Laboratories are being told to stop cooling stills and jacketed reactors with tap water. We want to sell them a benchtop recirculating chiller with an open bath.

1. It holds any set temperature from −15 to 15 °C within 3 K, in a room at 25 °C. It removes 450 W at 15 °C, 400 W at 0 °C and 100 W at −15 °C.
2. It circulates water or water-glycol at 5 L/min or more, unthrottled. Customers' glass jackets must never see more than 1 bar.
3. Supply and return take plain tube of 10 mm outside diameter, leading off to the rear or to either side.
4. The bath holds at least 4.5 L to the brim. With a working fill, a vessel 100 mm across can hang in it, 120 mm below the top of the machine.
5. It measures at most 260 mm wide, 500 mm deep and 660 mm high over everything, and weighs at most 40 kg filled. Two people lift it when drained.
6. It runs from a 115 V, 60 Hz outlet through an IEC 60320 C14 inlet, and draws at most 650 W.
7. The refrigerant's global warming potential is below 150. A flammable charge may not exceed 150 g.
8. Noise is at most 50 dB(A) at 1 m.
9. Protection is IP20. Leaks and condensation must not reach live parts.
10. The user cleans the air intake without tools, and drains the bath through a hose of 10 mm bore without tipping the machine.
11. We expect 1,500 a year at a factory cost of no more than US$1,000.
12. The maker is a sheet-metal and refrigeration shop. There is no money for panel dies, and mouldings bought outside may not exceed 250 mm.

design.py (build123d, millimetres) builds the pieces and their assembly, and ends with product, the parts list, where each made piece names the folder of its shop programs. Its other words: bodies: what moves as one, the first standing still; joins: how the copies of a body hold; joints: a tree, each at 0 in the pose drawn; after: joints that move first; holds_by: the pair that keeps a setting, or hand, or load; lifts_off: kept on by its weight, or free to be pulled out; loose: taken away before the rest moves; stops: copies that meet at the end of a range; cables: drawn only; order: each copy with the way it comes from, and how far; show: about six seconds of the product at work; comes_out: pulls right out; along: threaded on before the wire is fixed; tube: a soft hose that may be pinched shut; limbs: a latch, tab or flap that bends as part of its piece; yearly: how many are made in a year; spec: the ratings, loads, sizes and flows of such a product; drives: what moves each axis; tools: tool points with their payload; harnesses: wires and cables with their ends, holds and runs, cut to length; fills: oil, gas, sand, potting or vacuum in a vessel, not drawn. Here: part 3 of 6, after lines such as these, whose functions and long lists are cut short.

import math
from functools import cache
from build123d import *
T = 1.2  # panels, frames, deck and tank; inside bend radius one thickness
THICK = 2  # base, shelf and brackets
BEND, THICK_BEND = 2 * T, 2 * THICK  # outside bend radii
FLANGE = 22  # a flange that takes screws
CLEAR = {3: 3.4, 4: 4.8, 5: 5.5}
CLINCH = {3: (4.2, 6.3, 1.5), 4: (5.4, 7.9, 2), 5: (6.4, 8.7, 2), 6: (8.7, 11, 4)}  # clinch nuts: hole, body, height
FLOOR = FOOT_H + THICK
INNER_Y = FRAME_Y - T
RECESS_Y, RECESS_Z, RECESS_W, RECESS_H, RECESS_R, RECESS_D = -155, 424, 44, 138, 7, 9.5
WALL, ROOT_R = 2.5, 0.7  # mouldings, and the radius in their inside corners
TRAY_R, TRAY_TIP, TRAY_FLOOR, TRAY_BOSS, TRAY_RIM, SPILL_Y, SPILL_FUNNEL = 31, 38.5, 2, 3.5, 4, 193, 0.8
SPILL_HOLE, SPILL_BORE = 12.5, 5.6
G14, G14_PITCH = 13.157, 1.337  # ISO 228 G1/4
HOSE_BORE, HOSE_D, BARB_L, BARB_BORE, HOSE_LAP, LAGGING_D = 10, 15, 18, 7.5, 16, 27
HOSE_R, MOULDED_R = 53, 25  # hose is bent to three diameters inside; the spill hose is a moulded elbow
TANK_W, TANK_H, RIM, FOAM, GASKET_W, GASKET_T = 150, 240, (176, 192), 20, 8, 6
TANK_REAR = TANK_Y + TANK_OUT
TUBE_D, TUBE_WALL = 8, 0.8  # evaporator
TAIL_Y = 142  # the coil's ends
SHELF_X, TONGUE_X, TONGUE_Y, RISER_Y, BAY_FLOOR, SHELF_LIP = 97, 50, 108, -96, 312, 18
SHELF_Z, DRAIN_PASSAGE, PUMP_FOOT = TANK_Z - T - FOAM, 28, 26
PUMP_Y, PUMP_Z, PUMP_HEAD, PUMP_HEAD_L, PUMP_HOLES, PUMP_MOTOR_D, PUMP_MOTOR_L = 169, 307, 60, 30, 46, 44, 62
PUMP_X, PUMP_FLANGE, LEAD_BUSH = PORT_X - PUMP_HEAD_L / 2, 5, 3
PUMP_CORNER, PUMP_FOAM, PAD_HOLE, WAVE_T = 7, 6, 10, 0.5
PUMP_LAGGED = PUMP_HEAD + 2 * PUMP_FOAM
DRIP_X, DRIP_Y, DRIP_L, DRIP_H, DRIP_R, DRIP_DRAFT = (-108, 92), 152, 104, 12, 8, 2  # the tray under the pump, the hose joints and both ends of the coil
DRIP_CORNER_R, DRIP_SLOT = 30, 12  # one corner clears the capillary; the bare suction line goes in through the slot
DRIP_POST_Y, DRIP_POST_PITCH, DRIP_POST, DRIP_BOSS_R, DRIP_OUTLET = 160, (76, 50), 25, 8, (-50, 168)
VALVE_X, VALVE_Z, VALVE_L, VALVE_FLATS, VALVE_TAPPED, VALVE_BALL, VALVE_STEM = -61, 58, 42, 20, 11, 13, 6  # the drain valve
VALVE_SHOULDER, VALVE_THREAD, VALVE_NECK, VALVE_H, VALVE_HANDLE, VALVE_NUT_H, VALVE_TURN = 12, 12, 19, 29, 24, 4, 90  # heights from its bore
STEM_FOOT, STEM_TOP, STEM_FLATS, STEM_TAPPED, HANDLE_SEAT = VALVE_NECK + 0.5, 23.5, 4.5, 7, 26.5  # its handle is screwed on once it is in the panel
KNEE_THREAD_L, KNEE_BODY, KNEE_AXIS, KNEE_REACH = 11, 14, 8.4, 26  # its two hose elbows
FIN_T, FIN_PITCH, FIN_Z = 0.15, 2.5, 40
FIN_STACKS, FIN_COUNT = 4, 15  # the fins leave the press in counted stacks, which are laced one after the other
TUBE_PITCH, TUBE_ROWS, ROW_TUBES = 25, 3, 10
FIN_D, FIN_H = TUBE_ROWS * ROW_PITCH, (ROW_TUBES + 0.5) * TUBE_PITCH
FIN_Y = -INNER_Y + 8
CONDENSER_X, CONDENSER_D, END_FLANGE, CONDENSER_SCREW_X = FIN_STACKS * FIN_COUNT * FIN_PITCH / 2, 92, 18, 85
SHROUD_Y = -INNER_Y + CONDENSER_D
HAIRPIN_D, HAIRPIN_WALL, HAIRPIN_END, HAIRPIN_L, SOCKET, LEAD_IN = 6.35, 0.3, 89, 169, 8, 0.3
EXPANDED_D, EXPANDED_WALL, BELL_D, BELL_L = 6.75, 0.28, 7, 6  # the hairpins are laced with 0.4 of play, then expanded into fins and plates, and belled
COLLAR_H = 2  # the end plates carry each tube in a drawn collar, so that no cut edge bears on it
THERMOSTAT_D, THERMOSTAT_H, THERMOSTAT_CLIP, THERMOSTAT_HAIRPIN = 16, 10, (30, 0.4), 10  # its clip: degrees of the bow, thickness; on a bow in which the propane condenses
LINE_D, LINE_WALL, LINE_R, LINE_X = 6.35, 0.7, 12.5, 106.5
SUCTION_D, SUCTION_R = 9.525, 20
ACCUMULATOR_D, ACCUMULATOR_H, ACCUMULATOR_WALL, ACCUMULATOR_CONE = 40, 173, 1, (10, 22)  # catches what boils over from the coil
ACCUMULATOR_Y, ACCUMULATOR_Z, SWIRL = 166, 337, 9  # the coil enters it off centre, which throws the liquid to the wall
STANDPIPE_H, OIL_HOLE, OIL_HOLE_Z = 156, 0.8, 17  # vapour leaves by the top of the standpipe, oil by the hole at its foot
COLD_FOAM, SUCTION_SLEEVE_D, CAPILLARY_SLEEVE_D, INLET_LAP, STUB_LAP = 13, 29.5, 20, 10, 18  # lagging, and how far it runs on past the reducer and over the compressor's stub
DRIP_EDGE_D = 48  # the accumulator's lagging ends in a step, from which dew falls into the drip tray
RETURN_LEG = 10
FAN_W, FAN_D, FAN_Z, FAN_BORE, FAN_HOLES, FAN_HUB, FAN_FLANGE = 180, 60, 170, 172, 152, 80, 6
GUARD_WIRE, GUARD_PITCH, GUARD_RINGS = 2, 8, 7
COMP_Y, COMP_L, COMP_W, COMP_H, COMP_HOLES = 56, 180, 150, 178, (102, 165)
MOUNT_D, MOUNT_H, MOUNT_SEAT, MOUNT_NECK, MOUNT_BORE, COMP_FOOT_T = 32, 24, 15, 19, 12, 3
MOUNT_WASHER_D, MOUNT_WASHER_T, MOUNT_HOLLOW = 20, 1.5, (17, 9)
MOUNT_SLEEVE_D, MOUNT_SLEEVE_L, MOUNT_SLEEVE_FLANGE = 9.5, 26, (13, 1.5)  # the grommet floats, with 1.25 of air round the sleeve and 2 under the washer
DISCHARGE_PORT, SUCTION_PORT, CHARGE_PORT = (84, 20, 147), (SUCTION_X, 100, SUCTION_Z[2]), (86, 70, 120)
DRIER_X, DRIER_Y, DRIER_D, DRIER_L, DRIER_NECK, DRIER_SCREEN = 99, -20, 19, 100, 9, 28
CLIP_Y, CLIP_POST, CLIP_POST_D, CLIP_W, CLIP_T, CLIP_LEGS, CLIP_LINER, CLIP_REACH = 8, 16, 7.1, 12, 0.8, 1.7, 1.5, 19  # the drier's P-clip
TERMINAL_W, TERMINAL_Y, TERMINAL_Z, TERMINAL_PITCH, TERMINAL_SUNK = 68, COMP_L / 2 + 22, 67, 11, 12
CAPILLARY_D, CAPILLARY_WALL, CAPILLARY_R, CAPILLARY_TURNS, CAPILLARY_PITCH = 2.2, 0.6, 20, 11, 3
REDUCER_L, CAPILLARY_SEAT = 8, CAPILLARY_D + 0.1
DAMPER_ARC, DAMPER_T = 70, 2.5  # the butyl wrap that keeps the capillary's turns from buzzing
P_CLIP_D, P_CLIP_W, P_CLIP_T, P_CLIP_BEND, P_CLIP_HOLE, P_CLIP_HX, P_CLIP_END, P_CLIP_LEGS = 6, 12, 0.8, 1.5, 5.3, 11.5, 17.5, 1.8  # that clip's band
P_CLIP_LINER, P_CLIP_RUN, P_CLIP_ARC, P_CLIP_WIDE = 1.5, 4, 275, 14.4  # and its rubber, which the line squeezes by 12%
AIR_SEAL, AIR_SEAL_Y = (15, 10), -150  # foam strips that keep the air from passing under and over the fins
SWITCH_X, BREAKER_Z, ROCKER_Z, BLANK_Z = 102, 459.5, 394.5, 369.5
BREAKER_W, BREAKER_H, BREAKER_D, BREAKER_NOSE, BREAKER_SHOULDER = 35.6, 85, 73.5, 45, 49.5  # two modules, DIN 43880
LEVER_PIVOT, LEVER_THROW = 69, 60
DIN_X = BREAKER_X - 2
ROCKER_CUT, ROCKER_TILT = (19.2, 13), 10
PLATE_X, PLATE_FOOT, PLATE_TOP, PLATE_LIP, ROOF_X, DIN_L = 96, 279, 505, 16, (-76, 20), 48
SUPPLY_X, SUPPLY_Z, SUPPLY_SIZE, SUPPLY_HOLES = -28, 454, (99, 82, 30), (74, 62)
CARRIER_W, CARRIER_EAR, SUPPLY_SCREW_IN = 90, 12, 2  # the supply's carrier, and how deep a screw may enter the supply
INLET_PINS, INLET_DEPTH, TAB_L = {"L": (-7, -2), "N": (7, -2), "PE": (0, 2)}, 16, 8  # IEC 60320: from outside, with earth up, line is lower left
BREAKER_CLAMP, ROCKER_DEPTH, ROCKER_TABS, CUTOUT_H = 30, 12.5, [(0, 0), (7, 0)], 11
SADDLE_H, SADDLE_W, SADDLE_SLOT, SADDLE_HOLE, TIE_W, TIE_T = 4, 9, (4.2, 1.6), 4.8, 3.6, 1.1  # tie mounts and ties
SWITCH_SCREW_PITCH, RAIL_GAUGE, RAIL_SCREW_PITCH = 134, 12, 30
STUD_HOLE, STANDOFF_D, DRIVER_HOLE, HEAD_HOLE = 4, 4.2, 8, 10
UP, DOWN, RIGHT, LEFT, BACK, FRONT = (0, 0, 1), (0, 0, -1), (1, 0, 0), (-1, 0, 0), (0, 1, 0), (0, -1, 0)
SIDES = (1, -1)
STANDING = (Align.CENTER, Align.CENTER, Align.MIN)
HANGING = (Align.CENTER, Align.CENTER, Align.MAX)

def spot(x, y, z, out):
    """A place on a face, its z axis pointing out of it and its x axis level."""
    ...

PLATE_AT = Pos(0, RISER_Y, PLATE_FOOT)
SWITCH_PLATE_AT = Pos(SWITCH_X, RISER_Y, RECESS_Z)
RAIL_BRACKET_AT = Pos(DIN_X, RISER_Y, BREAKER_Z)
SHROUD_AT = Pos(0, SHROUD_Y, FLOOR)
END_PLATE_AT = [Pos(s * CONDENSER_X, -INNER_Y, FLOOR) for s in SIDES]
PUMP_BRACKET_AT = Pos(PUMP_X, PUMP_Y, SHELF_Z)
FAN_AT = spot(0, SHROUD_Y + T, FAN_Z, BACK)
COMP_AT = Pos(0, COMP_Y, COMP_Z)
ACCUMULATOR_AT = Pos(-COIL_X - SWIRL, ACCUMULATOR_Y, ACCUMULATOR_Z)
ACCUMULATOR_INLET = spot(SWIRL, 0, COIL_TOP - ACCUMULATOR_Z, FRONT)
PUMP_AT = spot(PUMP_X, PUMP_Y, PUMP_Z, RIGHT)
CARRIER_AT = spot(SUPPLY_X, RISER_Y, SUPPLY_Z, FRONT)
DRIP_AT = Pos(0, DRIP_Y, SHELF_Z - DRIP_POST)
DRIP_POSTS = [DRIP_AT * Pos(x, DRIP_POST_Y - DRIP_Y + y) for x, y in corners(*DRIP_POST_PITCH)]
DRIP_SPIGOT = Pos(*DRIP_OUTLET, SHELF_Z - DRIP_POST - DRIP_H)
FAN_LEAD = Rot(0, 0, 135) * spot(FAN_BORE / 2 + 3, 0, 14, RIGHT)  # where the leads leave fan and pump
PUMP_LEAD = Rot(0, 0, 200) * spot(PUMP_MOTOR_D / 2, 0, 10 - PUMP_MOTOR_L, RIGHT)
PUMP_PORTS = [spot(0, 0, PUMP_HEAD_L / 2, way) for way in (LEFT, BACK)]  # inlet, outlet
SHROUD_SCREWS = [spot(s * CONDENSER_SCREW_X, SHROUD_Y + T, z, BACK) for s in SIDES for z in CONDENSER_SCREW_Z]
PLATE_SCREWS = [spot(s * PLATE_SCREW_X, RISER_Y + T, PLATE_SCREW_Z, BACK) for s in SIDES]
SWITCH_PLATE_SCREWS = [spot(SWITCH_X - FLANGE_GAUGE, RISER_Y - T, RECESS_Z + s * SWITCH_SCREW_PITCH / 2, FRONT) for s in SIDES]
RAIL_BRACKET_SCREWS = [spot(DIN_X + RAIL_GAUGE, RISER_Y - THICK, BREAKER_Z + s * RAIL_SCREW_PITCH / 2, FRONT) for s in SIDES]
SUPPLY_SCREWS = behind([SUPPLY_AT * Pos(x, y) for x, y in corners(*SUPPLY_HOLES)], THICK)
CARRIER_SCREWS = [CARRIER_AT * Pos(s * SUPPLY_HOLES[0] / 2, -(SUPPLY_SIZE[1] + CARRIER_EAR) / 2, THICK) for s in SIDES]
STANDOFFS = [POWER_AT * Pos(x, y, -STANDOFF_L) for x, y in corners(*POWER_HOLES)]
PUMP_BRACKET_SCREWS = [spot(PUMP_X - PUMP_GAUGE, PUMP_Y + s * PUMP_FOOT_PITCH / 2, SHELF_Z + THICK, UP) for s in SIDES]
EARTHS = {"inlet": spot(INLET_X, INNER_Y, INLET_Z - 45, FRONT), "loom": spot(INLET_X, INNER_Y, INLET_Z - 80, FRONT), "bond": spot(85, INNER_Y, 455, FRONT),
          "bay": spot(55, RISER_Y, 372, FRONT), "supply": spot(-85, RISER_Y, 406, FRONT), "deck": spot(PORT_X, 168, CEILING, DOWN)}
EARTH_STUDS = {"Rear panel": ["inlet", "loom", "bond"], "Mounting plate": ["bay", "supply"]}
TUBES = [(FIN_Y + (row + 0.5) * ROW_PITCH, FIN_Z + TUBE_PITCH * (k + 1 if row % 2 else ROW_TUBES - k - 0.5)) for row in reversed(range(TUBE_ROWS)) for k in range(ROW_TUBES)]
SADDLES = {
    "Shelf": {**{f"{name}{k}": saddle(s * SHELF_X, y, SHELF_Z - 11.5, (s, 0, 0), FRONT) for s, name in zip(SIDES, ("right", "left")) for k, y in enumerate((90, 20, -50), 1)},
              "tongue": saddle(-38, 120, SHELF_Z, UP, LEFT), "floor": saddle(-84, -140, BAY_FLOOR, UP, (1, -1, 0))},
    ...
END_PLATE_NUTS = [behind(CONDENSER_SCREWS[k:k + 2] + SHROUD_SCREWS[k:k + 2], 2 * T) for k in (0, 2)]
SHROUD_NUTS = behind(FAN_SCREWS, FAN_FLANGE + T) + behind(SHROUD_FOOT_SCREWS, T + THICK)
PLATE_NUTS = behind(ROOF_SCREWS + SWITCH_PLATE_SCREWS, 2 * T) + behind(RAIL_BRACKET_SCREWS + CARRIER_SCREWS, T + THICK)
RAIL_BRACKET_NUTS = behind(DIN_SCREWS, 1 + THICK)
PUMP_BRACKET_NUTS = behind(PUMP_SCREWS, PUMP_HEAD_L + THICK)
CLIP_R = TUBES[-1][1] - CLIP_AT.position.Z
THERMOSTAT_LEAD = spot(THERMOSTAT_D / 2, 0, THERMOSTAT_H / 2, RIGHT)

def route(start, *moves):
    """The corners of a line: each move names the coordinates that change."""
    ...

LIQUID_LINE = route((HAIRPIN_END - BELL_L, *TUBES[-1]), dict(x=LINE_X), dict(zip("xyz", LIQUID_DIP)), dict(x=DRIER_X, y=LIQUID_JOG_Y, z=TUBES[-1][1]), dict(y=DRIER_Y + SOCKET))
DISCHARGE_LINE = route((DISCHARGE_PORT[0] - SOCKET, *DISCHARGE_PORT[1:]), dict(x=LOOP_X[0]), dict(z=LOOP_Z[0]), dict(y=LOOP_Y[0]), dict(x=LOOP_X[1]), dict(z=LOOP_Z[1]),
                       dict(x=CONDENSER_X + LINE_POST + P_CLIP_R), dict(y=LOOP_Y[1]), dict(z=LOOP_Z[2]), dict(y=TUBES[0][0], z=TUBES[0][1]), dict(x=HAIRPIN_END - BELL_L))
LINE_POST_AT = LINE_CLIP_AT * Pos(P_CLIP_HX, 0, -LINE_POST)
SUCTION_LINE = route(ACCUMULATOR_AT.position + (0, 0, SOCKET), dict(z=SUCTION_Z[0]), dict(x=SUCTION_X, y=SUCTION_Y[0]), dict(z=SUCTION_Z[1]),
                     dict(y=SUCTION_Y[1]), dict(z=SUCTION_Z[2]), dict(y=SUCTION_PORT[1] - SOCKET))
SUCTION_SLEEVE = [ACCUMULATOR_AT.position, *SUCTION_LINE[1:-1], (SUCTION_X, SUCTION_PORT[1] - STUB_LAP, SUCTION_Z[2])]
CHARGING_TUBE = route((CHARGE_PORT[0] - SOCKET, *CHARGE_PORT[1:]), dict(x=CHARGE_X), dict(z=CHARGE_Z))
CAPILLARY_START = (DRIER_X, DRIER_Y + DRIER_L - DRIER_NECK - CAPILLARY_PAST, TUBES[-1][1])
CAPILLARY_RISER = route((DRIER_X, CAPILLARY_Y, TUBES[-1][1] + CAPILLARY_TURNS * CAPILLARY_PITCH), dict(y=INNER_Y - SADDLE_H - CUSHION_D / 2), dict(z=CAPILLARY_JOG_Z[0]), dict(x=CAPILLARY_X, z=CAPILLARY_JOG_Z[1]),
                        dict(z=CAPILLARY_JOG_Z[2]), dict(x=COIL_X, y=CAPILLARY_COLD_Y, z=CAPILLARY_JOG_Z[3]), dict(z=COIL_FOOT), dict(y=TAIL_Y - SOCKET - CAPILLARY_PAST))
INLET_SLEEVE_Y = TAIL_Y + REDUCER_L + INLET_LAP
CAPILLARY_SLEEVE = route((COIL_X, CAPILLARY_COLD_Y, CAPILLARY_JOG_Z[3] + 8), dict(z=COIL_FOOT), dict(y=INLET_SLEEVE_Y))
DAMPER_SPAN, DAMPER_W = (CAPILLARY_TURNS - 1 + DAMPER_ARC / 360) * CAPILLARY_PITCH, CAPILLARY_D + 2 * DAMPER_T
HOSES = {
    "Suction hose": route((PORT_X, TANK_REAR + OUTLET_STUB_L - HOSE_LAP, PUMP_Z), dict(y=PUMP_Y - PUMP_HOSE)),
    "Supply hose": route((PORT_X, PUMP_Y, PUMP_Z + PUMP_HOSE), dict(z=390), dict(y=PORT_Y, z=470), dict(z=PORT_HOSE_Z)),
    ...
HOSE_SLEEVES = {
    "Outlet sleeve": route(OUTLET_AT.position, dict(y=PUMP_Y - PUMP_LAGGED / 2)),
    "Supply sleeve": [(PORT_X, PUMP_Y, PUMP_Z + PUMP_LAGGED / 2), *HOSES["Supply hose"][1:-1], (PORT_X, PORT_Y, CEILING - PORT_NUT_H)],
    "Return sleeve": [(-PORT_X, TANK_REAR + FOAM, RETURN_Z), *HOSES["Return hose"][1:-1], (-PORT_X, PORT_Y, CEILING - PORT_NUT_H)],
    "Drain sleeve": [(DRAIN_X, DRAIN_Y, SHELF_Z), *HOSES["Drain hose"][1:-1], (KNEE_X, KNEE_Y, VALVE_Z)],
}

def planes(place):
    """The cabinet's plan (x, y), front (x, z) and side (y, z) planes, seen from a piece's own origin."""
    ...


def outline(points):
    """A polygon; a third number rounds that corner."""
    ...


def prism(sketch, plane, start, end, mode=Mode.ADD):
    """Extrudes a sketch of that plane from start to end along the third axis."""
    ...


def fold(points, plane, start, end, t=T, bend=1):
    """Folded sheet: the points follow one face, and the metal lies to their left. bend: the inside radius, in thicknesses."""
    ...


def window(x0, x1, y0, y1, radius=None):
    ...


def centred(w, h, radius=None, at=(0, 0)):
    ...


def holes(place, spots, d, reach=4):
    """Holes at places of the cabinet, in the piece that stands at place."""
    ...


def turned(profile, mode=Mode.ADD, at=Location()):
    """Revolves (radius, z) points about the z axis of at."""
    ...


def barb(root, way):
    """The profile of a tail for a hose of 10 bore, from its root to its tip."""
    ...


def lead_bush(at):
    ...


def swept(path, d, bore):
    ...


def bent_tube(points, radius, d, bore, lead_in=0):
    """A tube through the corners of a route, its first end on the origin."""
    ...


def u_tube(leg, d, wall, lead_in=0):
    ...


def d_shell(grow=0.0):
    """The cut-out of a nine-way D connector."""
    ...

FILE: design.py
# ---------------------------------------------------------------- pump and drain
def make_pump_bracket():
    _, front, _ = planes(PUMP_BRACKET_AT)
    with BuildPart() as bracket:
        fold([(PUMP_X - PUMP_FOOT, SHELF_Z), (PUMP_X, SHELF_Z), (PUMP_X, PUMP_Z + PUMP_HEAD / 2 + 1)], front, PUMP_Y - PUMP_HEAD / 2 - 1, PUMP_Y + PUMP_HEAD / 2 + 1, THICK)
        holes(PUMP_BRACKET_AT, [PUMP_AT], PUMP_MOTOR_D + 1)
        with Locations(PUMP_BRACKET_AT.inverse() * PUMP_AT * PUMP_LEAD):
            Box(10, 2 * PUMP_MOTOR_L, 2 * (LEAD_BUSH + 1), mode=Mode.SUBTRACT)  # lets the leads' bush pass
        holes(PUMP_BRACKET_AT, PUMP_BRACKET_NUTS, CLINCH[4][0])
        holes(PUMP_BRACKET_AT, PUMP_BRACKET_SCREWS, CLEAR[4])
    return bracket.part


def make_pump_head():
    middle = PUMP_HEAD_L / 2
    with BuildPart() as head:
        prism(centred(PUMP_HEAD, PUMP_HEAD, PUMP_CORNER), Plane.XY, PUMP_FLANGE, PUMP_HEAD_L)
        with GridLocations(PUMP_HOLES, PUMP_HOLES, 2, 2):
            Hole(2.25)
        for port in PUMP_PORTS:
            turned([(BARB_BORE / 2, PUMP_HEAD / 2), *barb(PUMP_HEAD / 2, 1)], at=port)
            turned([(0, 20), (BARB_BORE / 2, 20), (BARB_BORE / 2, PUMP_HEAD / 2), (0, PUMP_HEAD / 2)], Mode.SUBTRACT, port)
        turned([(0, 0), (12.5, 0), (12.5, middle - 3.2), (22.2, middle - 3.2), (22.2, middle + 3.2), (0, middle + 3.2)], Mode.SUBTRACT)
        revolve(Rot(0, 0, 168) * Plane.XZ.location * window(16, 26.5, middle - 7, middle + 7, 3), Axis.Z, 294, mode=Mode.SUBTRACT)  # ring channel, a stripper between the ports
    return head.part


def make_pump_motor():
    r = PUMP_MOTOR_D / 2
    with BuildPart() as motor:  # stator round a closed can, with the fixed ceramic spindle
        turned([(0, -PUMP_MOTOR_L), (r, -PUMP_MOTOR_L, 3), (r, 0), (12.5, 0), (12.5, -30.1), (2.47, -30.1), (2.47, PUMP_HEAD_L / 2 + 3.2), (0, PUMP_HEAD_L / 2 + 3.2)])
        with BuildSketch():
            RectangleRounded(PUMP_HEAD, PUMP_HEAD, PUMP_CORNER)
            Circle(12.5, mode=Mode.SUBTRACT)
            with GridLocations(PUMP_HOLES, PUMP_HOLES, 2, 2):
                Circle(2.25, mode=Mode.SUBTRACT)
        extrude(amount=PUMP_FLANGE)
        lead_bush(PUMP_LEAD)
    return motor.part


def make_pump_impeller():
    middle = PUMP_HEAD_L / 2
    with BuildPart() as impeller:  # vane disc on the driven magnet
        turned([(2.5, -30), (12, -30), (12, -2), (7, -2), (7, middle - 3), (22, middle - 3), (22, middle + 3), (2.5, middle + 3)])
        with Locations((0, 0, middle)), PolarLocations(20, 24):
            Box(6, 3.2, 6, mode=Mode.SUBTRACT)
    return impeller.part


def make_pump_lagging():  # keeps the cold head from sweating
    with BuildPart() as band:
        with BuildSketch(Plane.XY.offset(1)):
            RectangleRounded(PUMP_LAGGED, PUMP_LAGGED, PUMP_CORNER + PUMP_FOAM)
            RectangleRounded(PUMP_HEAD, PUMP_HEAD, PUMP_CORNER, mode=Mode.SUBTRACT)
        extrude(amount=PUMP_HEAD_L - 1)
        with Locations(*PUMP_PORTS):
            Cylinder(HOSE_D / 2 + 4, PUMP_LAGGED, align=STANDING, mode=Mode.SUBTRACT)  # round the hoses and their clips
    return band.part


def make_pump_pad():
    with BuildPart() as pad:
        with BuildSketch():
            RectangleRounded(PUMP_LAGGED, PUMP_LAGGED, PUMP_CORNER + PUMP_FOAM)
            with GridLocations(PUMP_HOLES, PUMP_HOLES, 2, 2):
                Circle(PAD_HOLE / 2, mode=Mode.SUBTRACT)  # round the screws' heads
        extrude(amount=PUMP_FOAM)
    return pad.part


def drip_outline(inset):
    """The tray's rim, which runs in round the lagged suction line and steadies it."""
    (left, right), half, line = DRIP_X, DRIP_L / 2, (DRIP_AT.inverse() * ACCUMULATOR_AT).position
    with BuildSketch() as shape:
        add(outline([(left, -half, DRIP_R), (right, -half, DRIP_R), (right, half, DRIP_CORNER_R), (left, half, DRIP_R)]))
        with Locations(Pos(line.X, line.Y) * Rot(0, 0, 90)):
            Circle(SUCTION_SLEEVE_D / 2, mode=Mode.SUBTRACT)
            Rectangle(half, DRIP_SLOT, align=(Align.MIN, Align.CENTER), mode=Mode.SUBTRACT)
        fillet(shape.vertices().filter_by_position(Axis.X, line.X - DRIP_SLOT, line.X + DRIP_SLOT), DRIP_R)
        if inset:
            offset(amount=-inset)
    return shape.sketch


def drip_pan(inset):
    """The tray as a solid, that far inside its outer faces; a boss rises to each post."""
    with BuildPart() as pan:
        extrude(drip_outline(inset), DRIP_H - inset, dir=DOWN)
        draft(pan.faces().filter_by(Plane.XY, reverse=True), Plane.YX, DRIP_DRAFT)
        r = DRIP_BOSS_R - WALL + inset
        for post in DRIP_POSTS:
            turned([(0, inset - WALL), (r, inset - WALL, ROOT_R + inset), (r + 0.4, -DRIP_H), (0, -DRIP_H)], Mode.SUBTRACT, DRIP_AT.inverse() * post)
        fillet(pan.edges().group_by(Axis.Z)[0], WALL + ROOT_R - inset)
    return pan.part


def make_drip_tray():  # keeps leaks and dew off the mains inlet, its wires and the compressor's terminals
    spigot = DRIP_AT.inverse() * DRIP_SPIGOT
    with BuildPart() as tray:
        add(drip_pan(0))
        add(drip_pan(WALL), mode=Mode.SUBTRACT)
        turned([(0, 1), (SPILL_HOLE / 2, 1), (SPILL_HOLE / 2, 0), (HOSE_BORE / 2 + 0.3, 0, ROOT_R), (HOSE_BORE / 2, -BARB_L), (0, -BARB_L)], at=spigot)
        turned([(0, WALL), (SPILL_BORE / 2 + 1.2, WALL), (SPILL_BORE / 2 + 0.3, WALL - SPILL_FUNNEL), (SPILL_BORE / 2, -BARB_L), (0, -BARB_L)], Mode.SUBTRACT, spigot)
        with Locations(*[DRIP_AT.inverse() * post for post in DRIP_POSTS]):
            Cone(CLEAR[4] / 2, CLEAR[4] / 2 + 0.05, WALL, align=HANGING, mode=Mode.SUBTRACT)
    return tray.part


def make_drain_valve():  # G1/4 inside at both ends, M12 x 1 through the panel
    end, r, bore = VALVE_L / 2, G14 / 2, BARB_BORE / 2
    with BuildPart() as body:
        add(spot(-end, 0, 0, RIGHT) * hexagon(VALVE_FLATS, VALVE_L))
        turned([(0, 0), (8, 0), (8, VALVE_SHOULDER), (VALVE_THREAD / 2, VALVE_SHOULDER), (VALVE_THREAD / 2, VALVE_NECK), (0, VALVE_NECK)])
        turned([(0, -end), (r, -end), (r, VALVE_TAPPED - end), (bore, VALVE_TAPPED + 1 - end), (bore, end - VALVE_TAPPED - 1), (r, end - VALVE_TAPPED), (r, end), (0, end)], Mode.SUBTRACT, Rot(0, 90, 0))
        Sphere(VALVE_BALL / 2 + 0.05, mode=Mode.SUBTRACT)
        Cylinder(VALVE_STEM / 2 + 0.05, VALVE_NECK, align=STANDING, mode=Mode.SUBTRACT)
    return body.part


def stem_end(play=0.0):
    with BuildSketch() as shape:
        Circle(VALVE_STEM / 2 + play)
        Rectangle(STEM_FLATS + 2 * play, 2 * VALVE_STEM, mode=Mode.INTERSECT)
    return shape.sketch


def make_drain_ball():  # with its stem, shut
    with BuildPart() as ball:
        Sphere(VALVE_BALL / 2)
        Cylinder(VALVE_STEM / 2, STEM_FOOT, align=STANDING)
        prism(stem_end(), Plane.XY, STEM_FOOT, STEM_TOP)
        Cylinder(BARB_BORE / 2, VALVE_BALL, rotation=(90, 0, 0), mode=Mode.SUBTRACT)
        with Locations((0, 0, STEM_TOP)):
            Cylinder(1.5, STEM_TAPPED, align=HANGING, mode=Mode.SUBTRACT)
    return ball.part

def make_drain_handle():
    with BuildPart() as handle:
        with BuildSketch(Plane.XY.offset(STEM_FOOT)):
            Circle(VALVE_THREAD / 2)
            SlotOverall(VALVE_HANDLE, 5.5, rotation=90)
        extrude(amount=VALVE_H - STEM_FOOT)
        fillet(handle.edges().group_by(Axis.Z)[-1], 0.8)
        prism(stem_end(0.03), Plane.XY, STEM_FOOT, STEM_TOP + 0.2, Mode.SUBTRACT)
        with Locations((0, 0, VALVE_H)):
            CounterBoreHole(CLEAR[3] / 2, 3.2, VALVE_H - HANDLE_SEAT)
    return handle.part


def make_drain_elbow():  # its thread's taper is left out
    tail = spot(0, 0, KNEE_AXIS, RIGHT)
    with BuildPart() as elbow:
        Box(KNEE_BODY, KNEE_BODY, KNEE_AXIS + KNEE_BODY / 2, align=STANDING)
        chamfer(elbow.edges().filter_by(Axis.Z), 1.4)
        turned([(0, 0), (G14 / 2, 0), (G14 / 2, 0.8 - KNEE_THREAD_L), (G14 / 2 - 0.8, -KNEE_THREAD_L), (0, -KNEE_THREAD_L)])
        turned([(BARB_BORE / 2, 0), (HOSE_BORE / 2, 0), *barb(KNEE_REACH - BARB_L, 1)[1:]], at=tail)
        with Locations(tail, tail * Rot(90, 0, 0)):
            Cylinder(BARB_BORE / 2, KNEE_REACH, align=STANDING, mode=Mode.SUBTRACT)
        with Locations(tail):
            Sphere(BARB_BORE / 2 + 0.3, mode=Mode.SUBTRACT)
    return elbow.part


def make_hose(name, radius=HOSE_R):
    return bent_tube(HOSES[name], radius, HOSE_D, HOSE_BORE)


def make_hose_sleeve(name):  # at its free bore
    return bent_tube(HOSE_SLEEVES[name], HOSE_R, LAGGING_D, HOSE_D - 0.4)


def make_hose_clip():
    with BuildPart() as clip:
        with BuildSketch():
            Circle(HOSE_D / 2 + 0.3)
            with Locations((HOSE_D / 2 + 1, 0)):
                RectangleRounded(4, 5, 1)
            Circle(HOSE_D / 2 - 0.3, mode=Mode.SUBTRACT)
        extrude(amount=7)
    return clip.part


# ---------------------------------------------------------------- refrigeration
FIN_HOLES = [(y - FIN_Y, z - FIN_Z) for y, z in TUBES]


def make_fin_stack():
    with BuildPart() as fin:
        with BuildSketch():
            Rectangle(FIN_D, FIN_H, align=(Align.MIN, Align.MIN))
            with Locations(*FIN_HOLES):
                Circle(EXPANDED_D / 2 + FIN_T / 2, mode=Mode.SUBTRACT)
        extrude(amount=FIN_T)
    with BuildPart() as stack:
        with BuildSketch():
            with Locations(*FIN_HOLES):
                Circle(EXPANDED_D / 2 + FIN_T)
                Circle(EXPANDED_D / 2, mode=Mode.SUBTRACT)
        extrude(amount=FIN_COUNT * FIN_PITCH)  # each fin's collars reach the next
        with Locations(*[(0, 0, k * FIN_PITCH) for k in range(FIN_COUNT)]):
            add(fin.part, clean=False)
    return stack.part


@cache
def make_right_end_plate():
    place = END_PLATE_AT[0]
    x, tip, r = CONDENSER_X, CONDENSER_X + END_FLANGE, EXPANDED_D / 2
    with BuildPart() as bore:  # rounded where the sheet turns into the collar
        turned([(0, -T), (r + T, -T), (r + T, 0), (r, 0, T / 2), (r, T + COLLAR_H), (0, T + COLLAR_H)])
    with BuildPart() as plate:
        fold([(tip, SHROUD_Y), (x, SHROUD_Y), (x, -INNER_Y), (tip, -INNER_Y)], planes(place)[0], FLOOR, BAY_FLOOR - THICK)
        with Locations(*[place.inverse() * spot(x, y, z, RIGHT) for y, z in TUBES]):
            Cylinder(r + T / 2, T + COLLAR_H, align=STANDING)
            add(bore.part, mode=Mode.SUBTRACT)
        holes(place, [LINE_POST_AT], CLIP_POST_D)
        holes(place, END_PLATE_NUTS[0], CLINCH[4][0])
        with Locations(*[place.inverse() * s for s in SHROUD_NUTS[:2]]):
            Box(12, 12, 14, mode=Mode.SUBTRACT)  # round the fan's nuts
    return plate.part


def make_left_end_plate():
    with BuildPart() as plate:
        mirror(make_right_end_plate(), Plane.YZ)
    return plate.part


def make_condenser_air_strip():  # at its free size; the fins press into it
    with BuildPart() as strip:
        Box(2 * CONDENSER_X - 1, *AIR_SEAL)
    return strip.part


def hairpin_blank():
    """The hairpin as it is bent and laced."""
    return u_tube(HAIRPIN_L, HAIRPIN_D, HAIRPIN_WALL)


def make_hairpin():  # as expanded and belled
    r = HAIRPIN_D / 2
    leg = [(BELL_D / 2, 0), (BELL_D / 2, BELL_L), (EXPANDED_D / 2, BELL_L + 1), (EXPANDED_D / 2, HAIRPIN_L - 1.5)]
    with BuildPart() as hairpin:
        with BuildLine(Plane.XZ) as bow:
            CenterArc((TUBE_PITCH / 2, HAIRPIN_L), TUBE_PITCH / 2, 0, 180)
        swept(bow.wire(), HAIRPIN_D, HAIRPIN_D - 2 * HAIRPIN_WALL)
        for x in (0, TUBE_PITCH):
            turned([*leg, (r, HAIRPIN_L), (r - HAIRPIN_WALL, HAIRPIN_L), *[(outside - EXPANDED_WALL, z) for outside, z in leg[::-1]]], at=Pos(x, 0))
    return hairpin.part


def make_condenser_thermostat():  # its spring foot snaps on to a bow of the condenser
    (span, t), r = THERMOSTAT_CLIP, HAIRPIN_D / 2
    bow = Axis((0, 0, -t - r - TUBE_PITCH / 2), (0, 1, 0))
    with BuildPart() as thermostat:
        with BuildSketch(Plane.YZ) as foot:
            Rectangle(r, t)
            with Locations((0, -r - t)):
                Circle(r + t)
                Circle(r, mode=Mode.SUBTRACT)
                Polygon((0, 0), (-3 * r, -2 * r), (3 * r, -2 * r), align=None, mode=Mode.SUBTRACT)
        revolve(foot.sketch.rotate(bow, -span / 2), bow, span)
        turned([(0, 0), (THERMOSTAT_D / 2, 0, 0.5), (THERMOSTAT_D / 2, THERMOSTAT_H, 1), (0, THERMOSTAT_H)])
        turned([(0, -1), (2.5, -1), (2.5, LEAD_BUSH, 0.5), (0, LEAD_BUSH)], at=THERMOSTAT_LEAD)
    return thermostat.part


def make_return_bend():
    return u_tube(RETURN_LEG, LINE_D, LINE_WALL, LEAD_IN)


def make_shroud():
    _, _, side = planes(SHROUD_AT)
    x = CONDENSER_X + END_FLANGE
    with BuildPart() as shroud:
        fold([(SHROUD_Y, BAY_FLOOR - THICK), (SHROUD_Y, FLOOR), (SHROUD_Y + FLANGE, FLOOR)], side, -x, x)
        holes(SHROUD_AT, [FAN_AT], FAN_BORE - 2)
        holes(SHROUD_AT, SHROUD_SCREWS, CLEAR[4])
        holes(SHROUD_AT, SHROUD_NUTS, CLINCH[4][0])
    return shroud.part


def make_fan_frame():
    with BuildPart() as frame:
        for start in (0, FAN_D - FAN_FLANGE):
            prism(centred(FAN_W, FAN_W, 12), Plane.XY, start, start + FAN_FLANGE)
        Cylinder(FAN_BORE / 2 + 3, FAN_D, align=STANDING)
        Hole(FAN_BORE / 2)
        with GridLocations(FAN_HOLES, FAN_HOLES, 2, 2):
            Hole(2.25)
        with Locations((0, 0, FAN_D)), PolarLocations(62, 4, 45):
            Box(52, 8, 5, align=HANGING)
        turned([(0, FAN_D), (FAN_HUB / 2, FAN_D), (FAN_HUB / 2, FAN_D - 7), (35, FAN_D - 7), (35, 12), (4.03, 12), (4.03, 47.9), (5.5, 47.9), (5.5, 50.1), (0, 50.1)])  # stator and bearing tube
        lead_bush(FAN_LEAD)
    return frame.part


def make_fan_rotor():
    with BuildPart() as blade:
        for radius, chord, angle in ((FAN_HUB / 2 - 4, 44, 52), (FAN_BORE / 2 - 8, 64, 28)):
            with BuildSketch(Plane.YZ.offset(radius)):
                with Locations((0, 27)):
                    Rectangle(chord, 2, rotation=-angle)
        loft()
    with BuildPart() as rotor:
        turned([(0, 5), (FAN_HUB / 2, 5, 4), (FAN_HUB / 2, 50), (0, 50)])
        with PolarLocations(0, 5):
            add(blade.part)
        turned([(4, 10), (35.5, 10), (35.5, 50), (5, 50), (5, 48), (4, 48)], Mode.SUBTRACT)
    return rotor.part


def make_fan_guard():
    r, eye, half = GUARD_WIRE / 2, FAN_HOLES / math.sqrt(2), 3.1
    radii = [FAN_BORE / 2 - k * GUARD_PITCH for k in range(GUARD_RINGS)]
    with BuildPart() as leg:  # a hairpin whose bow is the screw's eye
        with BuildLine(Plane.XY.offset(r)) as path:
            Line((radii[-1] - 3, -half), (eye, -half))
            CenterArc((eye, 0), half, -90, 180)
            Line((eye, half), (radii[-1] - 3, half))
        with BuildSketch(Plane.YZ.offset(radii[-1] - 3)), Locations((-half, r)):
            Circle(r)
        sweep(path=path.wire())
    with BuildPart() as guard:
        with PolarLocations(0, 4, 45):
            add(leg.part)
        with Locations((0, 0, 2.3 * r)):
            for radius in radii:
                Torus(radius, 0.8 * r)
    return guard.part


def make_compressor():
    def stub(end, *inward):
        points = [Vector(p) - COMP_AT.position for p in route(end, *inward)]
        return Pos(points[0]) * bent_tube(points, 10, TUBE_D, TUBE_D - 2 * TUBE_WALL)

    with BuildPart() as compressor:
        with BuildSketch(Plane.XY.offset(1)):
            SlotOverall(COMP_L, COMP_W, rotation=90)
        extrude(amount=COMP_H)
        fillet(compressor.edges().group_by(Axis.Z)[-1], 58)
        fillet(compressor.edges().group_by(Axis.Z)[0], 42)
        with BuildSketch(Plane.XY.offset(91)):
            SlotOverall(COMP_L + 4, COMP_W + 4, rotation=90)  # the shell's welded seam
        extrude(amount=6)
        with BuildSketch():
            Rectangle(56, COMP_HOLES[1])
            with GridLocations(0, COMP_HOLES[1], 1, 2):
                SlotCenterToCenter(COMP_HOLES[0], MOUNT_D)
            with GridLocations(*COMP_HOLES, 2, 2):
                Circle(MOUNT_NECK / 2, mode=Mode.SUBTRACT)
        extrude(amount=COMP_FOOT_T)
        add(stub(DISCHARGE_PORT, dict(x=60)))
        add(stub(CHARGE_PORT, dict(x=60)))
        add(stub(SUCTION_PORT, dict(y=70), dict(x=-60)))
    return compressor.part


def make_terminal_box():
    x = TERMINAL_W / 2
    with BuildPart() as box:  # start relay and overload, the start capacitor on top
        prism(window(-x, x, COMP_L / 2 - 12, TERMINAL_Y + 14, 5), Plane.XY, TERMINAL_Z - 23, TERMINAL_Z + 23)
        with Locations((0, TERMINAL_Y, TERMINAL_Z + 40)):
            Cylinder(18, TERMINAL_W, rotation=(0, 90, 0))
        prism(centred(14, 3 * TERMINAL_PITCH + 2, 2, (TERMINAL_Y, TERMINAL_Z)), Plane.YZ, x - TERMINAL_SUNK - TAB_L, x, Mode.SUBTRACT)  # shrouds the three tabs
        with Locations(*[(x - TERMINAL_SUNK - TAB_L / 2, TERMINAL_Y, TERMINAL_Z + k * TERMINAL_PITCH) for k in (-1, 0, 1)]):
            Box(TAB_L, 6.3, 0.8)
        with Locations((0, (COMP_L - COMP_W) / 2)):
            Cylinder(COMP_W / 2, COMP_H, align=STANDING, mode=Mode.SUBTRACT)
    return box.part


def make_compressor_grommet():
    bore, neck, r, top = MOUNT_BORE / 2, MOUNT_NECK / 2, MOUNT_D / 2, MOUNT_SEAT + COMP_FOOT_T
    wide, high = MOUNT_HOLLOW
    with BuildPart() as grommet:
        turned([(wide / 2, 0), (r, 0), (r - 1, MOUNT_SEAT), (neck, MOUNT_SEAT), (neck, top), (neck + 2.5, top), (neck + 1, MOUNT_H), (bore, MOUNT_H), (bore, high + wide / 2 - bore), (wide / 2, high)])
    return grommet.part


@cache
def make_compressor_sleeve():  # its flange stands on the base, round the clinch nut's hole
    d, t = MOUNT_SLEEVE_FLANGE
    with BuildPart() as sleeve:
        Cylinder(MOUNT_SLEEVE_D / 2, MOUNT_SLEEVE_L, align=STANDING)
        Cylinder(d / 2, t, align=STANDING)
        Hole(3.2)
    return sleeve.part


def make_drier():
    r, end, neck, screen = DRIER_D / 2, DRIER_L, DRIER_L - DRIER_NECK, DRIER_L - DRIER_SCREEN
    with BuildPart() as drier:
        turned([(3.2, 0), (4.2, 0), (4.2, DRIER_NECK), (r, 18, 5), (r, end - 20, 5), (2.2, neck), (2.2, end), (CAPILLARY_SEAT / 2, end), (CAPILLARY_SEAT / 2, neck), (r - 0.7, end - 21),
                (r - 0.7, screen), (2, screen), (2, 19), (r - 0.7, 19), (3.2, 10)])
    return drier.part


def make_drier_clip():
    r, bend, low, high, end = CLIP_R - CLIP_T / 2, 2, CLIP_T / 2, CLIP_LEGS - CLIP_T / 2, -CLIP_W / 2
    fall = math.degrees(math.asin((CLIP_R - high - bend) / (r + bend)))
    knee = CLIP_REACH - (r + bend) * math.cos(math.radians(fall))
    with BuildPart() as band:
        with BuildLine(Plane.XZ) as path:
            Line((end, low), (CLIP_REACH, low))
            CenterArc((CLIP_REACH, CLIP_R), r, -90, 270 + fall)
            CenterArc((knee, high + bend), bend, fall, -90 - fall)
            Line((knee, high), (end, high))
        with BuildSketch(Plane.YZ.offset(end)), Locations((0, low)):
            Rectangle(CLIP_W, CLIP_T)
        sweep(path=path.wire())
        fillet(band.edges().filter_by(Axis.Z).group_by(Axis.X)[0], 5)
        Cylinder(CLEAR[5] / 2, CLIP_LEGS, align=STANDING, mode=Mode.SUBTRACT)
    return band.part


def make_clip_liner():  # at its free bore
    return make_ring(2 * (CLIP_R - CLIP_T - CLIP_LINER), 2 * (CLIP_R - CLIP_T), CLIP_W + 2)


def make_p_clip_band():
    r, b = P_CLIP_D / 2 + P_CLIP_LINER + P_CLIP_T / 2, P_CLIP_BEND + P_CLIP_T / 2  # to the middle of the band: the loop, the upper leg's bend
    zl, zu = r + P_CLIP_T / 2, 1.5 * P_CLIP_T + 0.2
    fall = math.asin((zl - zu - b) / (r + b))
    xb = (r + b) * math.cos(fall)
    deg = math.degrees(fall)
    with BuildPart() as band:
        with BuildLine(Plane.XZ) as path:
            Line((P_CLIP_END, P_CLIP_T / 2), (0, P_CLIP_T / 2))
            CenterArc((0, zl), r, -90, -270 - deg)
            CenterArc((xb, zu + b), b, 180 - deg, 90 + deg)
            Line((xb, zu), (P_CLIP_END, zu))
        with BuildSketch(Plane(origin=(P_CLIP_END, 0, P_CLIP_T / 2), x_dir=(0, 1, 0), z_dir=(-1, 0, 0))):
            Rectangle(P_CLIP_W, P_CLIP_T)
        sweep(path=path.line)
        with Locations((P_CLIP_HX, 0)):
            Cylinder(P_CLIP_HOLE / 2, 10, mode=Mode.SUBTRACT)
        fillet(band.edges().filter_by(Axis.Z).group_by(Axis.X)[-1], 0.4 * P_CLIP_W)  # the legs' rounded ends
    return band.part


def make_p_clip_liner():
    r = P_CLIP_D / 2 + P_CLIP_LINER  # the band's inside
    zl = r + P_CLIP_T
    with BuildPart() as liner:
        with BuildSketch(Plane.YZ) as channel:  # a channel that grips the band's edges
            with Locations((0, (P_CLIP_T + P_CLIP_LINER - 0.8) / 2)):
                Rectangle(P_CLIP_WIDE, P_CLIP_T + P_CLIP_LINER + 0.8)
            with Locations((0, P_CLIP_T / 2)):
                Rectangle(P_CLIP_W + 0.1, P_CLIP_T + 0.1, mode=Mode.SUBTRACT)
            with Locations((0, -0.5)):
                Rectangle(P_CLIP_W - 4, 1.2, mode=Mode.SUBTRACT)
        extrude(amount=P_CLIP_RUN)
        revolve(channel.sketch, axis=Axis((0, 0, zl), (0, 1, 0)), revolution_arc=P_CLIP_ARC)
        split(bisect_by=Plane.XY)  # the screw presses the lips flat on the face below
    return liner.part


def copper_line(points, lead_in=LEAD_IN):
    return bent_tube(points, LINE_R, LINE_D, LINE_D - 2 * LINE_WALL, lead_in)


def make_discharge_line():
    return copper_line(DISCHARGE_LINE)


def make_liquid_line():
    return copper_line(LIQUID_LINE)


def charging_blank():
    """The charging tube as it is brazed on, open for the vacuum pump and the charge."""
    return copper_line(CHARGING_TUBE, 0)


def make_charging_tube():  # as pinched and brazed shut after charging
    x, _, z = Vector(CHARGING_TUBE[-1]) - Vector(CHARGING_TUBE[0])
    flat, taper = 10, 1.2 * LINE_D
    wide = math.pi * (LINE_D - LINE_WALL) / 2 + LINE_WALL
    start, pinch = Plane((x, 0, z - flat - taper)), Plane((x, 0, z - flat))
    with BuildPart() as tube:
        add(copper_line([(0, 0, 0), (x, 0, 0), start.origin], 0))
        for inset, mode in ((0, Mode.ADD), (LINE_WALL - 0.1, Mode.SUBTRACT)):
            with BuildSketch(start):
                Circle(LINE_D / 2 - inset)
            with BuildSketch(pinch):
                SlotOverall(wide - 2 * inset, 2 * (LINE_WALL - inset), rotation=90)
            loft(mode=mode)
        with BuildSketch(pinch):
            SlotOverall(wide, 2 * LINE_WALL, rotation=90)
        extrude(amount=flat)
    return tube.part


def make_accumulator():
    (neck, shoulder), top, pipe, socket = ACCUMULATOR_CONE, ACCUMULATOR_H, SUCTION_D / 2, SUCTION_D / 2 + 0.05
    bore, mouth_y = pipe - LINE_WALL, ACCUMULATOR_Y - TAIL_Y + SOCKET
    with BuildPart() as vessel:
        for t, mode in ((0, Mode.ADD), (ACCUMULATOR_WALL, Mode.SUBTRACT)):
            r = ACCUMULATOR_D / 2 - t
            turned([(0, neck + 1.3 * t), (pipe, neck + 1.3 * t), (r, shoulder + t / 2, 10 - t), (r, top - t, r - 2), (0, top - t)], mode)
        turned([(0, 0), (socket + LINE_WALL, 0), (socket + LINE_WALL, neck + 2), (pipe, neck + 4), (pipe, STANDPIPE_H), (0, STANDPIPE_H)])
        turned([(0, SOCKET), (pipe, SOCKET), (pipe, mouth_y), (0, mouth_y)], at=ACCUMULATOR_INLET)
        turned([(0, 0), (socket, 0), (socket, SOCKET), (bore, SOCKET + 2), (bore, STANDPIPE_H), (0, STANDPIPE_H)], Mode.SUBTRACT)
        turned([(0, SOCKET), (bore, SOCKET), (bore, mouth_y), (0, mouth_y)], Mode.SUBTRACT, ACCUMULATOR_INLET)
        with Locations(spot(0, 0, OIL_HOLE_Z, BACK)):
            Cylinder(OIL_HOLE / 2, pipe + 1, align=STANDING, mode=Mode.SUBTRACT)
    return vessel.part


def make_accumulator_lagging():
    (neck, shoulder), top, r, socket = ACCUMULATOR_CONE, ACCUMULATOR_H, ACCUMULATOR_D / 2, SUCTION_D / 2 + 0.05 + LINE_WALL
    with BuildPart() as lagging:
        turned([(socket, 0), (DRIP_EDGE_D / 2, 0), (r + COLD_FOAM, shoulder - 5), (r + COLD_FOAM, top + COLD_FOAM, r), (0, top + COLD_FOAM), (0, top), (r, top, r - 2), (r, shoulder, 10), (socket, neck)])
        with Locations(ACCUMULATOR_INLET * Pos(0, 0, r)):
            Cylinder(TUBE_D / 2 + COLD_FOAM, r, align=STANDING, mode=Mode.SUBTRACT)  # round the tail's sleeve
            Cylinder(SUCTION_D / 2, r, mode=Mode.SUBTRACT)
    return lagging.part


def make_suction_line():
    return bent_tube(SUCTION_LINE, SUCTION_R, SUCTION_D, SUCTION_D - 2 * LINE_WALL)


def make_suction_sleeve():
    return bent_tube(SUCTION_SLEEVE, SUCTION_R, SUCTION_SLEEVE_D, 9.2)  # at its free bore


def half_shell(end):
    """Half the lagging of a tail of the coil, from the tank's jacket to y = end, at its free bore."""
    with BuildPart() as shell:
        add(make_ring(TUBE_D - 0.3, TUBE_D + 2 * COLD_FOAM, end - TANK_REAR - FOAM))
        split(bisect_by=Plane.YZ)
    return shell.part


def make_inlet_sleeve():
    return half_shell(INLET_SLEEVE_Y)


def make_tail_sleeve():
    return half_shell(ACCUMULATOR_Y - ACCUMULATOR_D / 2)


def make_capillary():
    riser = [Vector(p) - Vector(CAPILLARY_START) for p in CAPILLARY_RISER]
    run = riser[0].Y
    with BuildPart() as capillary:
        with BuildLine() as path:
            Line((0, 0, 0), (0, run, 0))
            Helix(CAPILLARY_PITCH, CAPILLARY_TURNS * CAPILLARY_PITCH, CAPILLARY_R, (-CAPILLARY_R, run, 0))
            FilletPolyline(*riser, radius=LINE_R)
        swept(path.wire(), CAPILLARY_D, CAPILLARY_D - 2 * CAPILLARY_WALL)
    return capillary.part


def make_capillary_damper():
    with BuildPart() as wrap:
        with BuildSketch(Plane.XZ), Locations((CAPILLARY_R, 0)):
            SlotCenterToCenter(DAMPER_SPAN, DAMPER_W, rotation=90)
            SlotCenterToCenter(DAMPER_SPAN, CAPILLARY_D - 0.2, rotation=90, mode=Mode.SUBTRACT)
        revolve(axis=Axis.Z, revolution_arc=DAMPER_ARC)
    return wrap.part


def make_capillary_sleeve():  # at its free bore
    return bent_tube(CAPILLARY_SLEEVE, LINE_R, CAPILLARY_SLEEVE_D, CAPILLARY_D - 0.2)


@cache
def make_cable_tie(w, h):  # drawn tight through its mount, round a bundle w wide and h high
    middle, bridge = SADDLE_H + h / 2, (SADDLE_H + SADDLE_SLOT[1]) / 2
    with BuildPart() as tie:
        with BuildSketch(Plane.YZ):
            for t, mode in ((TIE_T, Mode.ADD), (0, Mode.SUBTRACT)):
                add(centred(w + 2 * t, h + 2 * t, h / 2 + t - 0.1, (0, middle)), mode=mode)
                add(outline([(-SADDLE_W / 2 - t, bridge - t), (SADDLE_W / 2 + t, bridge - t), (w / 2 + t, middle), (-w / 2 - t, middle)]), mode=mode)
        extrude(amount=TIE_W / 2, both=True)
        prism(centred(6, 6, 1), Plane.XY, SADDLE_H + h, SADDLE_H + h + 4.5)  # its lock
    return tie.part


def make_reducer():
    bore, spigot = CAPILLARY_SEAT / 2, TUBE_D / 2 - TUBE_WALL - 0.05
    with BuildPart() as reducer:
        turned([(bore, -SOCKET), (spigot - LEAD_IN, -SOCKET), (spigot, LEAD_IN - SOCKET), (spigot, 0), (TUBE_D / 2, 0), (TUBE_D / 2, 3), (2.2, REDUCER_L), (bore + LEAD_IN, REDUCER_L), (bore, REDUCER_L - LEAD_IN)])
    return reducer.part


# ---------------------------------------------------------------- electrics
def make_mounting_plate():
    plan, _, side = planes(PLATE_AT)
    back = RISER_Y + T
    with BuildPart() as plate:
        fold([(PLATE_X, back), (BEND - PLATE_X, back)], plan, PLATE_FOOT, PLATE_TOP - BEND)
        fold([(10 - PLATE_X, back), (-PLATE_X, back), (-PLATE_X, back - PLATE_LIP)], plan, BAY_FLOOR + 4, PLATE_TOP - 6)
        fold([(back, PLATE_TOP - 10), (back, PLATE_TOP), (-INNER_Y, PLATE_TOP), (-INNER_Y, PLATE_TOP - FLANGE)], side, *ROOF_X)  # a drip roof that braces it to the front frame
        holes(PLATE_AT, PLATE_SCREWS, CLEAR[4])
        holes(PLATE_AT, SUPPLY_SCREWS, HEAD_HOLE)
        holes(PLATE_AT, PLATE_NUTS, CLINCH[4][0])
        holes(PLATE_AT, STANDOFFS, STANDOFF_D)
        holes(PLATE_AT, [EARTHS[name] for name in EARTH_STUDS["Mounting plate"]], STUD_HOLE)
        holes(PLATE_AT, SADDLES["Mounting plate"].values(), SADDLE_HOLE)
    return plate.part


def make_supply_carrier():
    half = SUPPLY_SIZE[1] / 2
    with BuildPart() as carrier:
        extrude(window(-CARRIER_W / 2, CARRIER_W / 2, -half - CARRIER_EAR, half, 3), THICK)
        holes(CARRIER_AT, SUPPLY_SCREWS, CLEAR[3])
        holes(CARRIER_AT, CARRIER_SCREWS, CLEAR[4])
    return carrier.part


def make_switch_plate():
    plan, _, side = planes(SWITCH_PLATE_AT)
    half = RECESS_H / 2 + 6
    with BuildPart() as plate:
        fold([(SWITCH_X, RECESS_Y - RECESS_W / 2 - 6), (SWITCH_X, RISER_Y), (SWITCH_X - FLANGE, RISER_Y)], plan, RECESS_Z - half, RECESS_Z + half)
        for z, opening in ((BREAKER_Z, centred(BREAKER_W + 0.8, BREAKER_NOSE + 1)), (ROCKER_Z, centred(*ROCKER_CUT)), (BLANK_Z, d_shell())):
            prism(Pos(RECESS_Y, z) * opening, side, SWITCH_X - T, SWITCH_X, Mode.SUBTRACT)
        holes(SWITCH_PLATE_AT, SWITCH_PLATE_SCREWS, CLEAR[4])
    return plate.part


def make_rail_bracket():
    x = DIN_X - THICK
    with BuildPart() as bracket:
        fold([(x + FLANGE, RISER_Y), (x, RISER_Y), (x, RECESS_Y - DIN_L / 2 - 1)], planes(RAIL_BRACKET_AT)[0], BREAKER_Z - DIN_L / 2, BREAKER_Z + DIN_L / 2, THICK)
        holes(RAIL_BRACKET_AT, RAIL_BRACKET_SCREWS, CLEAR[4])
        holes(RAIL_BRACKET_AT, RAIL_BRACKET_NUTS, CLINCH[4][0])
    return bracket.part

def make_din_rail():  # IEC 60715 top hat 35 x 7.5
    half = [(13.5, 0), (13.5, 6.5), (17.5, 6.5), (17.5, 7.5), (12.5, 7.5), (12.5, 1)]
    with BuildPart() as rail:
        prism(outline(half + [(-u, v) for u, v in half[::-1]]), Plane.YZ, -DIN_L / 2, DIN_L / 2)
        with GridLocations(RAIL_SCREW_PITCH, 0, 2, 1):
            Hole(CLEAR[4] / 2)
    return rail.part


def make_breaker():
    with BuildPart() as case:
        Box(BREAKER_W, BREAKER_H, BREAKER_SHOULDER, align=STANDING)
        Box(BREAKER_W, BREAKER_NOSE, BREAKER_D, align=STANDING)
        Box(BREAKER_W, 32, 5.5, align=STANDING, mode=Mode.SUBTRACT)
        with Locations((0, 0, 4.3)):
            Box(BREAKER_W, 35.2, 1.2, align=STANDING, mode=Mode.SUBTRACT)
        with Locations((0, 0, BREAKER_CLAMP)), GridLocations(BREAKER_W / 2, BREAKER_H, 2, 2):
            Box(9, 16, 8, mode=Mode.SUBTRACT)  # terminals
        with Locations((0, 0, BREAKER_SHOULDER)), GridLocations(BREAKER_W / 2, 68, 2, 2):
            Cylinder(3.5, 8, mode=Mode.SUBTRACT)
        with Locations((0, 0, LEVER_PIVOT)):
            Cylinder(1.55, BREAKER_W - 3, rotation=(0, 90, 0), mode=Mode.SUBTRACT)
            with GridLocations(BREAKER_W / 2, 0, 2, 1):
                Cylinder(8, 9.4, rotation=(0, 90, 0), mode=Mode.SUBTRACT)
        with Locations((4.5, -12, BREAKER_D)):
            Box(4, 3, 1, align=STANDING)  # test button
    return case.part


def make_breaker_lever():
    with BuildPart() as lever:
        Cylinder(1.5, BREAKER_W - 3.2, rotation=(0, 90, 0))
        with GridLocations(BREAKER_W / 2, 0, 2, 1):
            Cylinder(7.7, 9, rotation=(0, 90, 0))
            Box(9, 4, 11, align=STANDING)
        prism(window(-2.8, 2.8, 9, 14, 1.2), Plane.YZ, -BREAKER_W / 2, BREAKER_W / 2)
        prism(window(-0.8, 0.8, 12, 14), Plane.YZ, -BREAKER_W / 2, BREAKER_W / 2, Mode.SUBTRACT)  # the groove along the tie bar
    return lever.part


def make_rocker_housing():
    w, h = ROCKER_CUT
    with BuildPart() as housing:
        extrude(centred(21, 15, 1), 2)
        chamfer(housing.edges().group_by(Axis.Z)[-1], 0.5)
        Box(w - 0.3, h - 0.3, ROCKER_DEPTH, align=HANGING)
        for s in SIDES:
            prism(outline([(s * (w / 2 - 0.2), -0.8), (s * (w / 2 + 0.55), -2.9), (s * (w / 2 - 0.2), -8)]), Plane.XZ, -3, 3)  # snap wedges
        with Locations((0, 0, -4.6)):
            Box(w - 2.3, h - 1.7, 10, align=STANDING, mode=Mode.SUBTRACT)
        with Locations((0, 0, 1)):
            Cylinder(0.65, h - 0.8, rotation=(90, 0, 0), mode=Mode.SUBTRACT)
        with Locations(*[(x, y, -ROCKER_DEPTH) for x, y in ROCKER_TABS]):
            Box(0.8, 4.8, TAB_L, align=HANGING)
    return housing.part


def make_rocker():
    w, h = ROCKER_CUT
    r = w / 2 - 1.3
    rise = 1.3 + r * math.tan(math.radians(ROCKER_TILT))
    with BuildPart() as rocker:
        with BuildSketch(Plane.XZ):
            Circle(r)
            Polygon((0, 1.3), (-r, rise), (-r, -2), (r, -2), (r, rise), align=None, mode=Mode.INTERSECT)
        extrude(amount=h / 2 - 1, both=True)
        Cylinder(0.6, h - 0.9, rotation=(90, 0, 0))
    return rocker.part


def make_port_blank():
    with BuildPart() as blank:  # snaps from inside into the cut-out for a serial port
        prism(d_shell(-0.05), Plane.XY, -T, 0)
        prism(d_shell(0.3), Plane.XY, 0, 0.3)
        prism(d_shell(1.5), Plane.XY, -4, -T)
        prism(d_shell(-0.8), Plane.XY, -3, 0.3, Mode.SUBTRACT)
    return blank.part
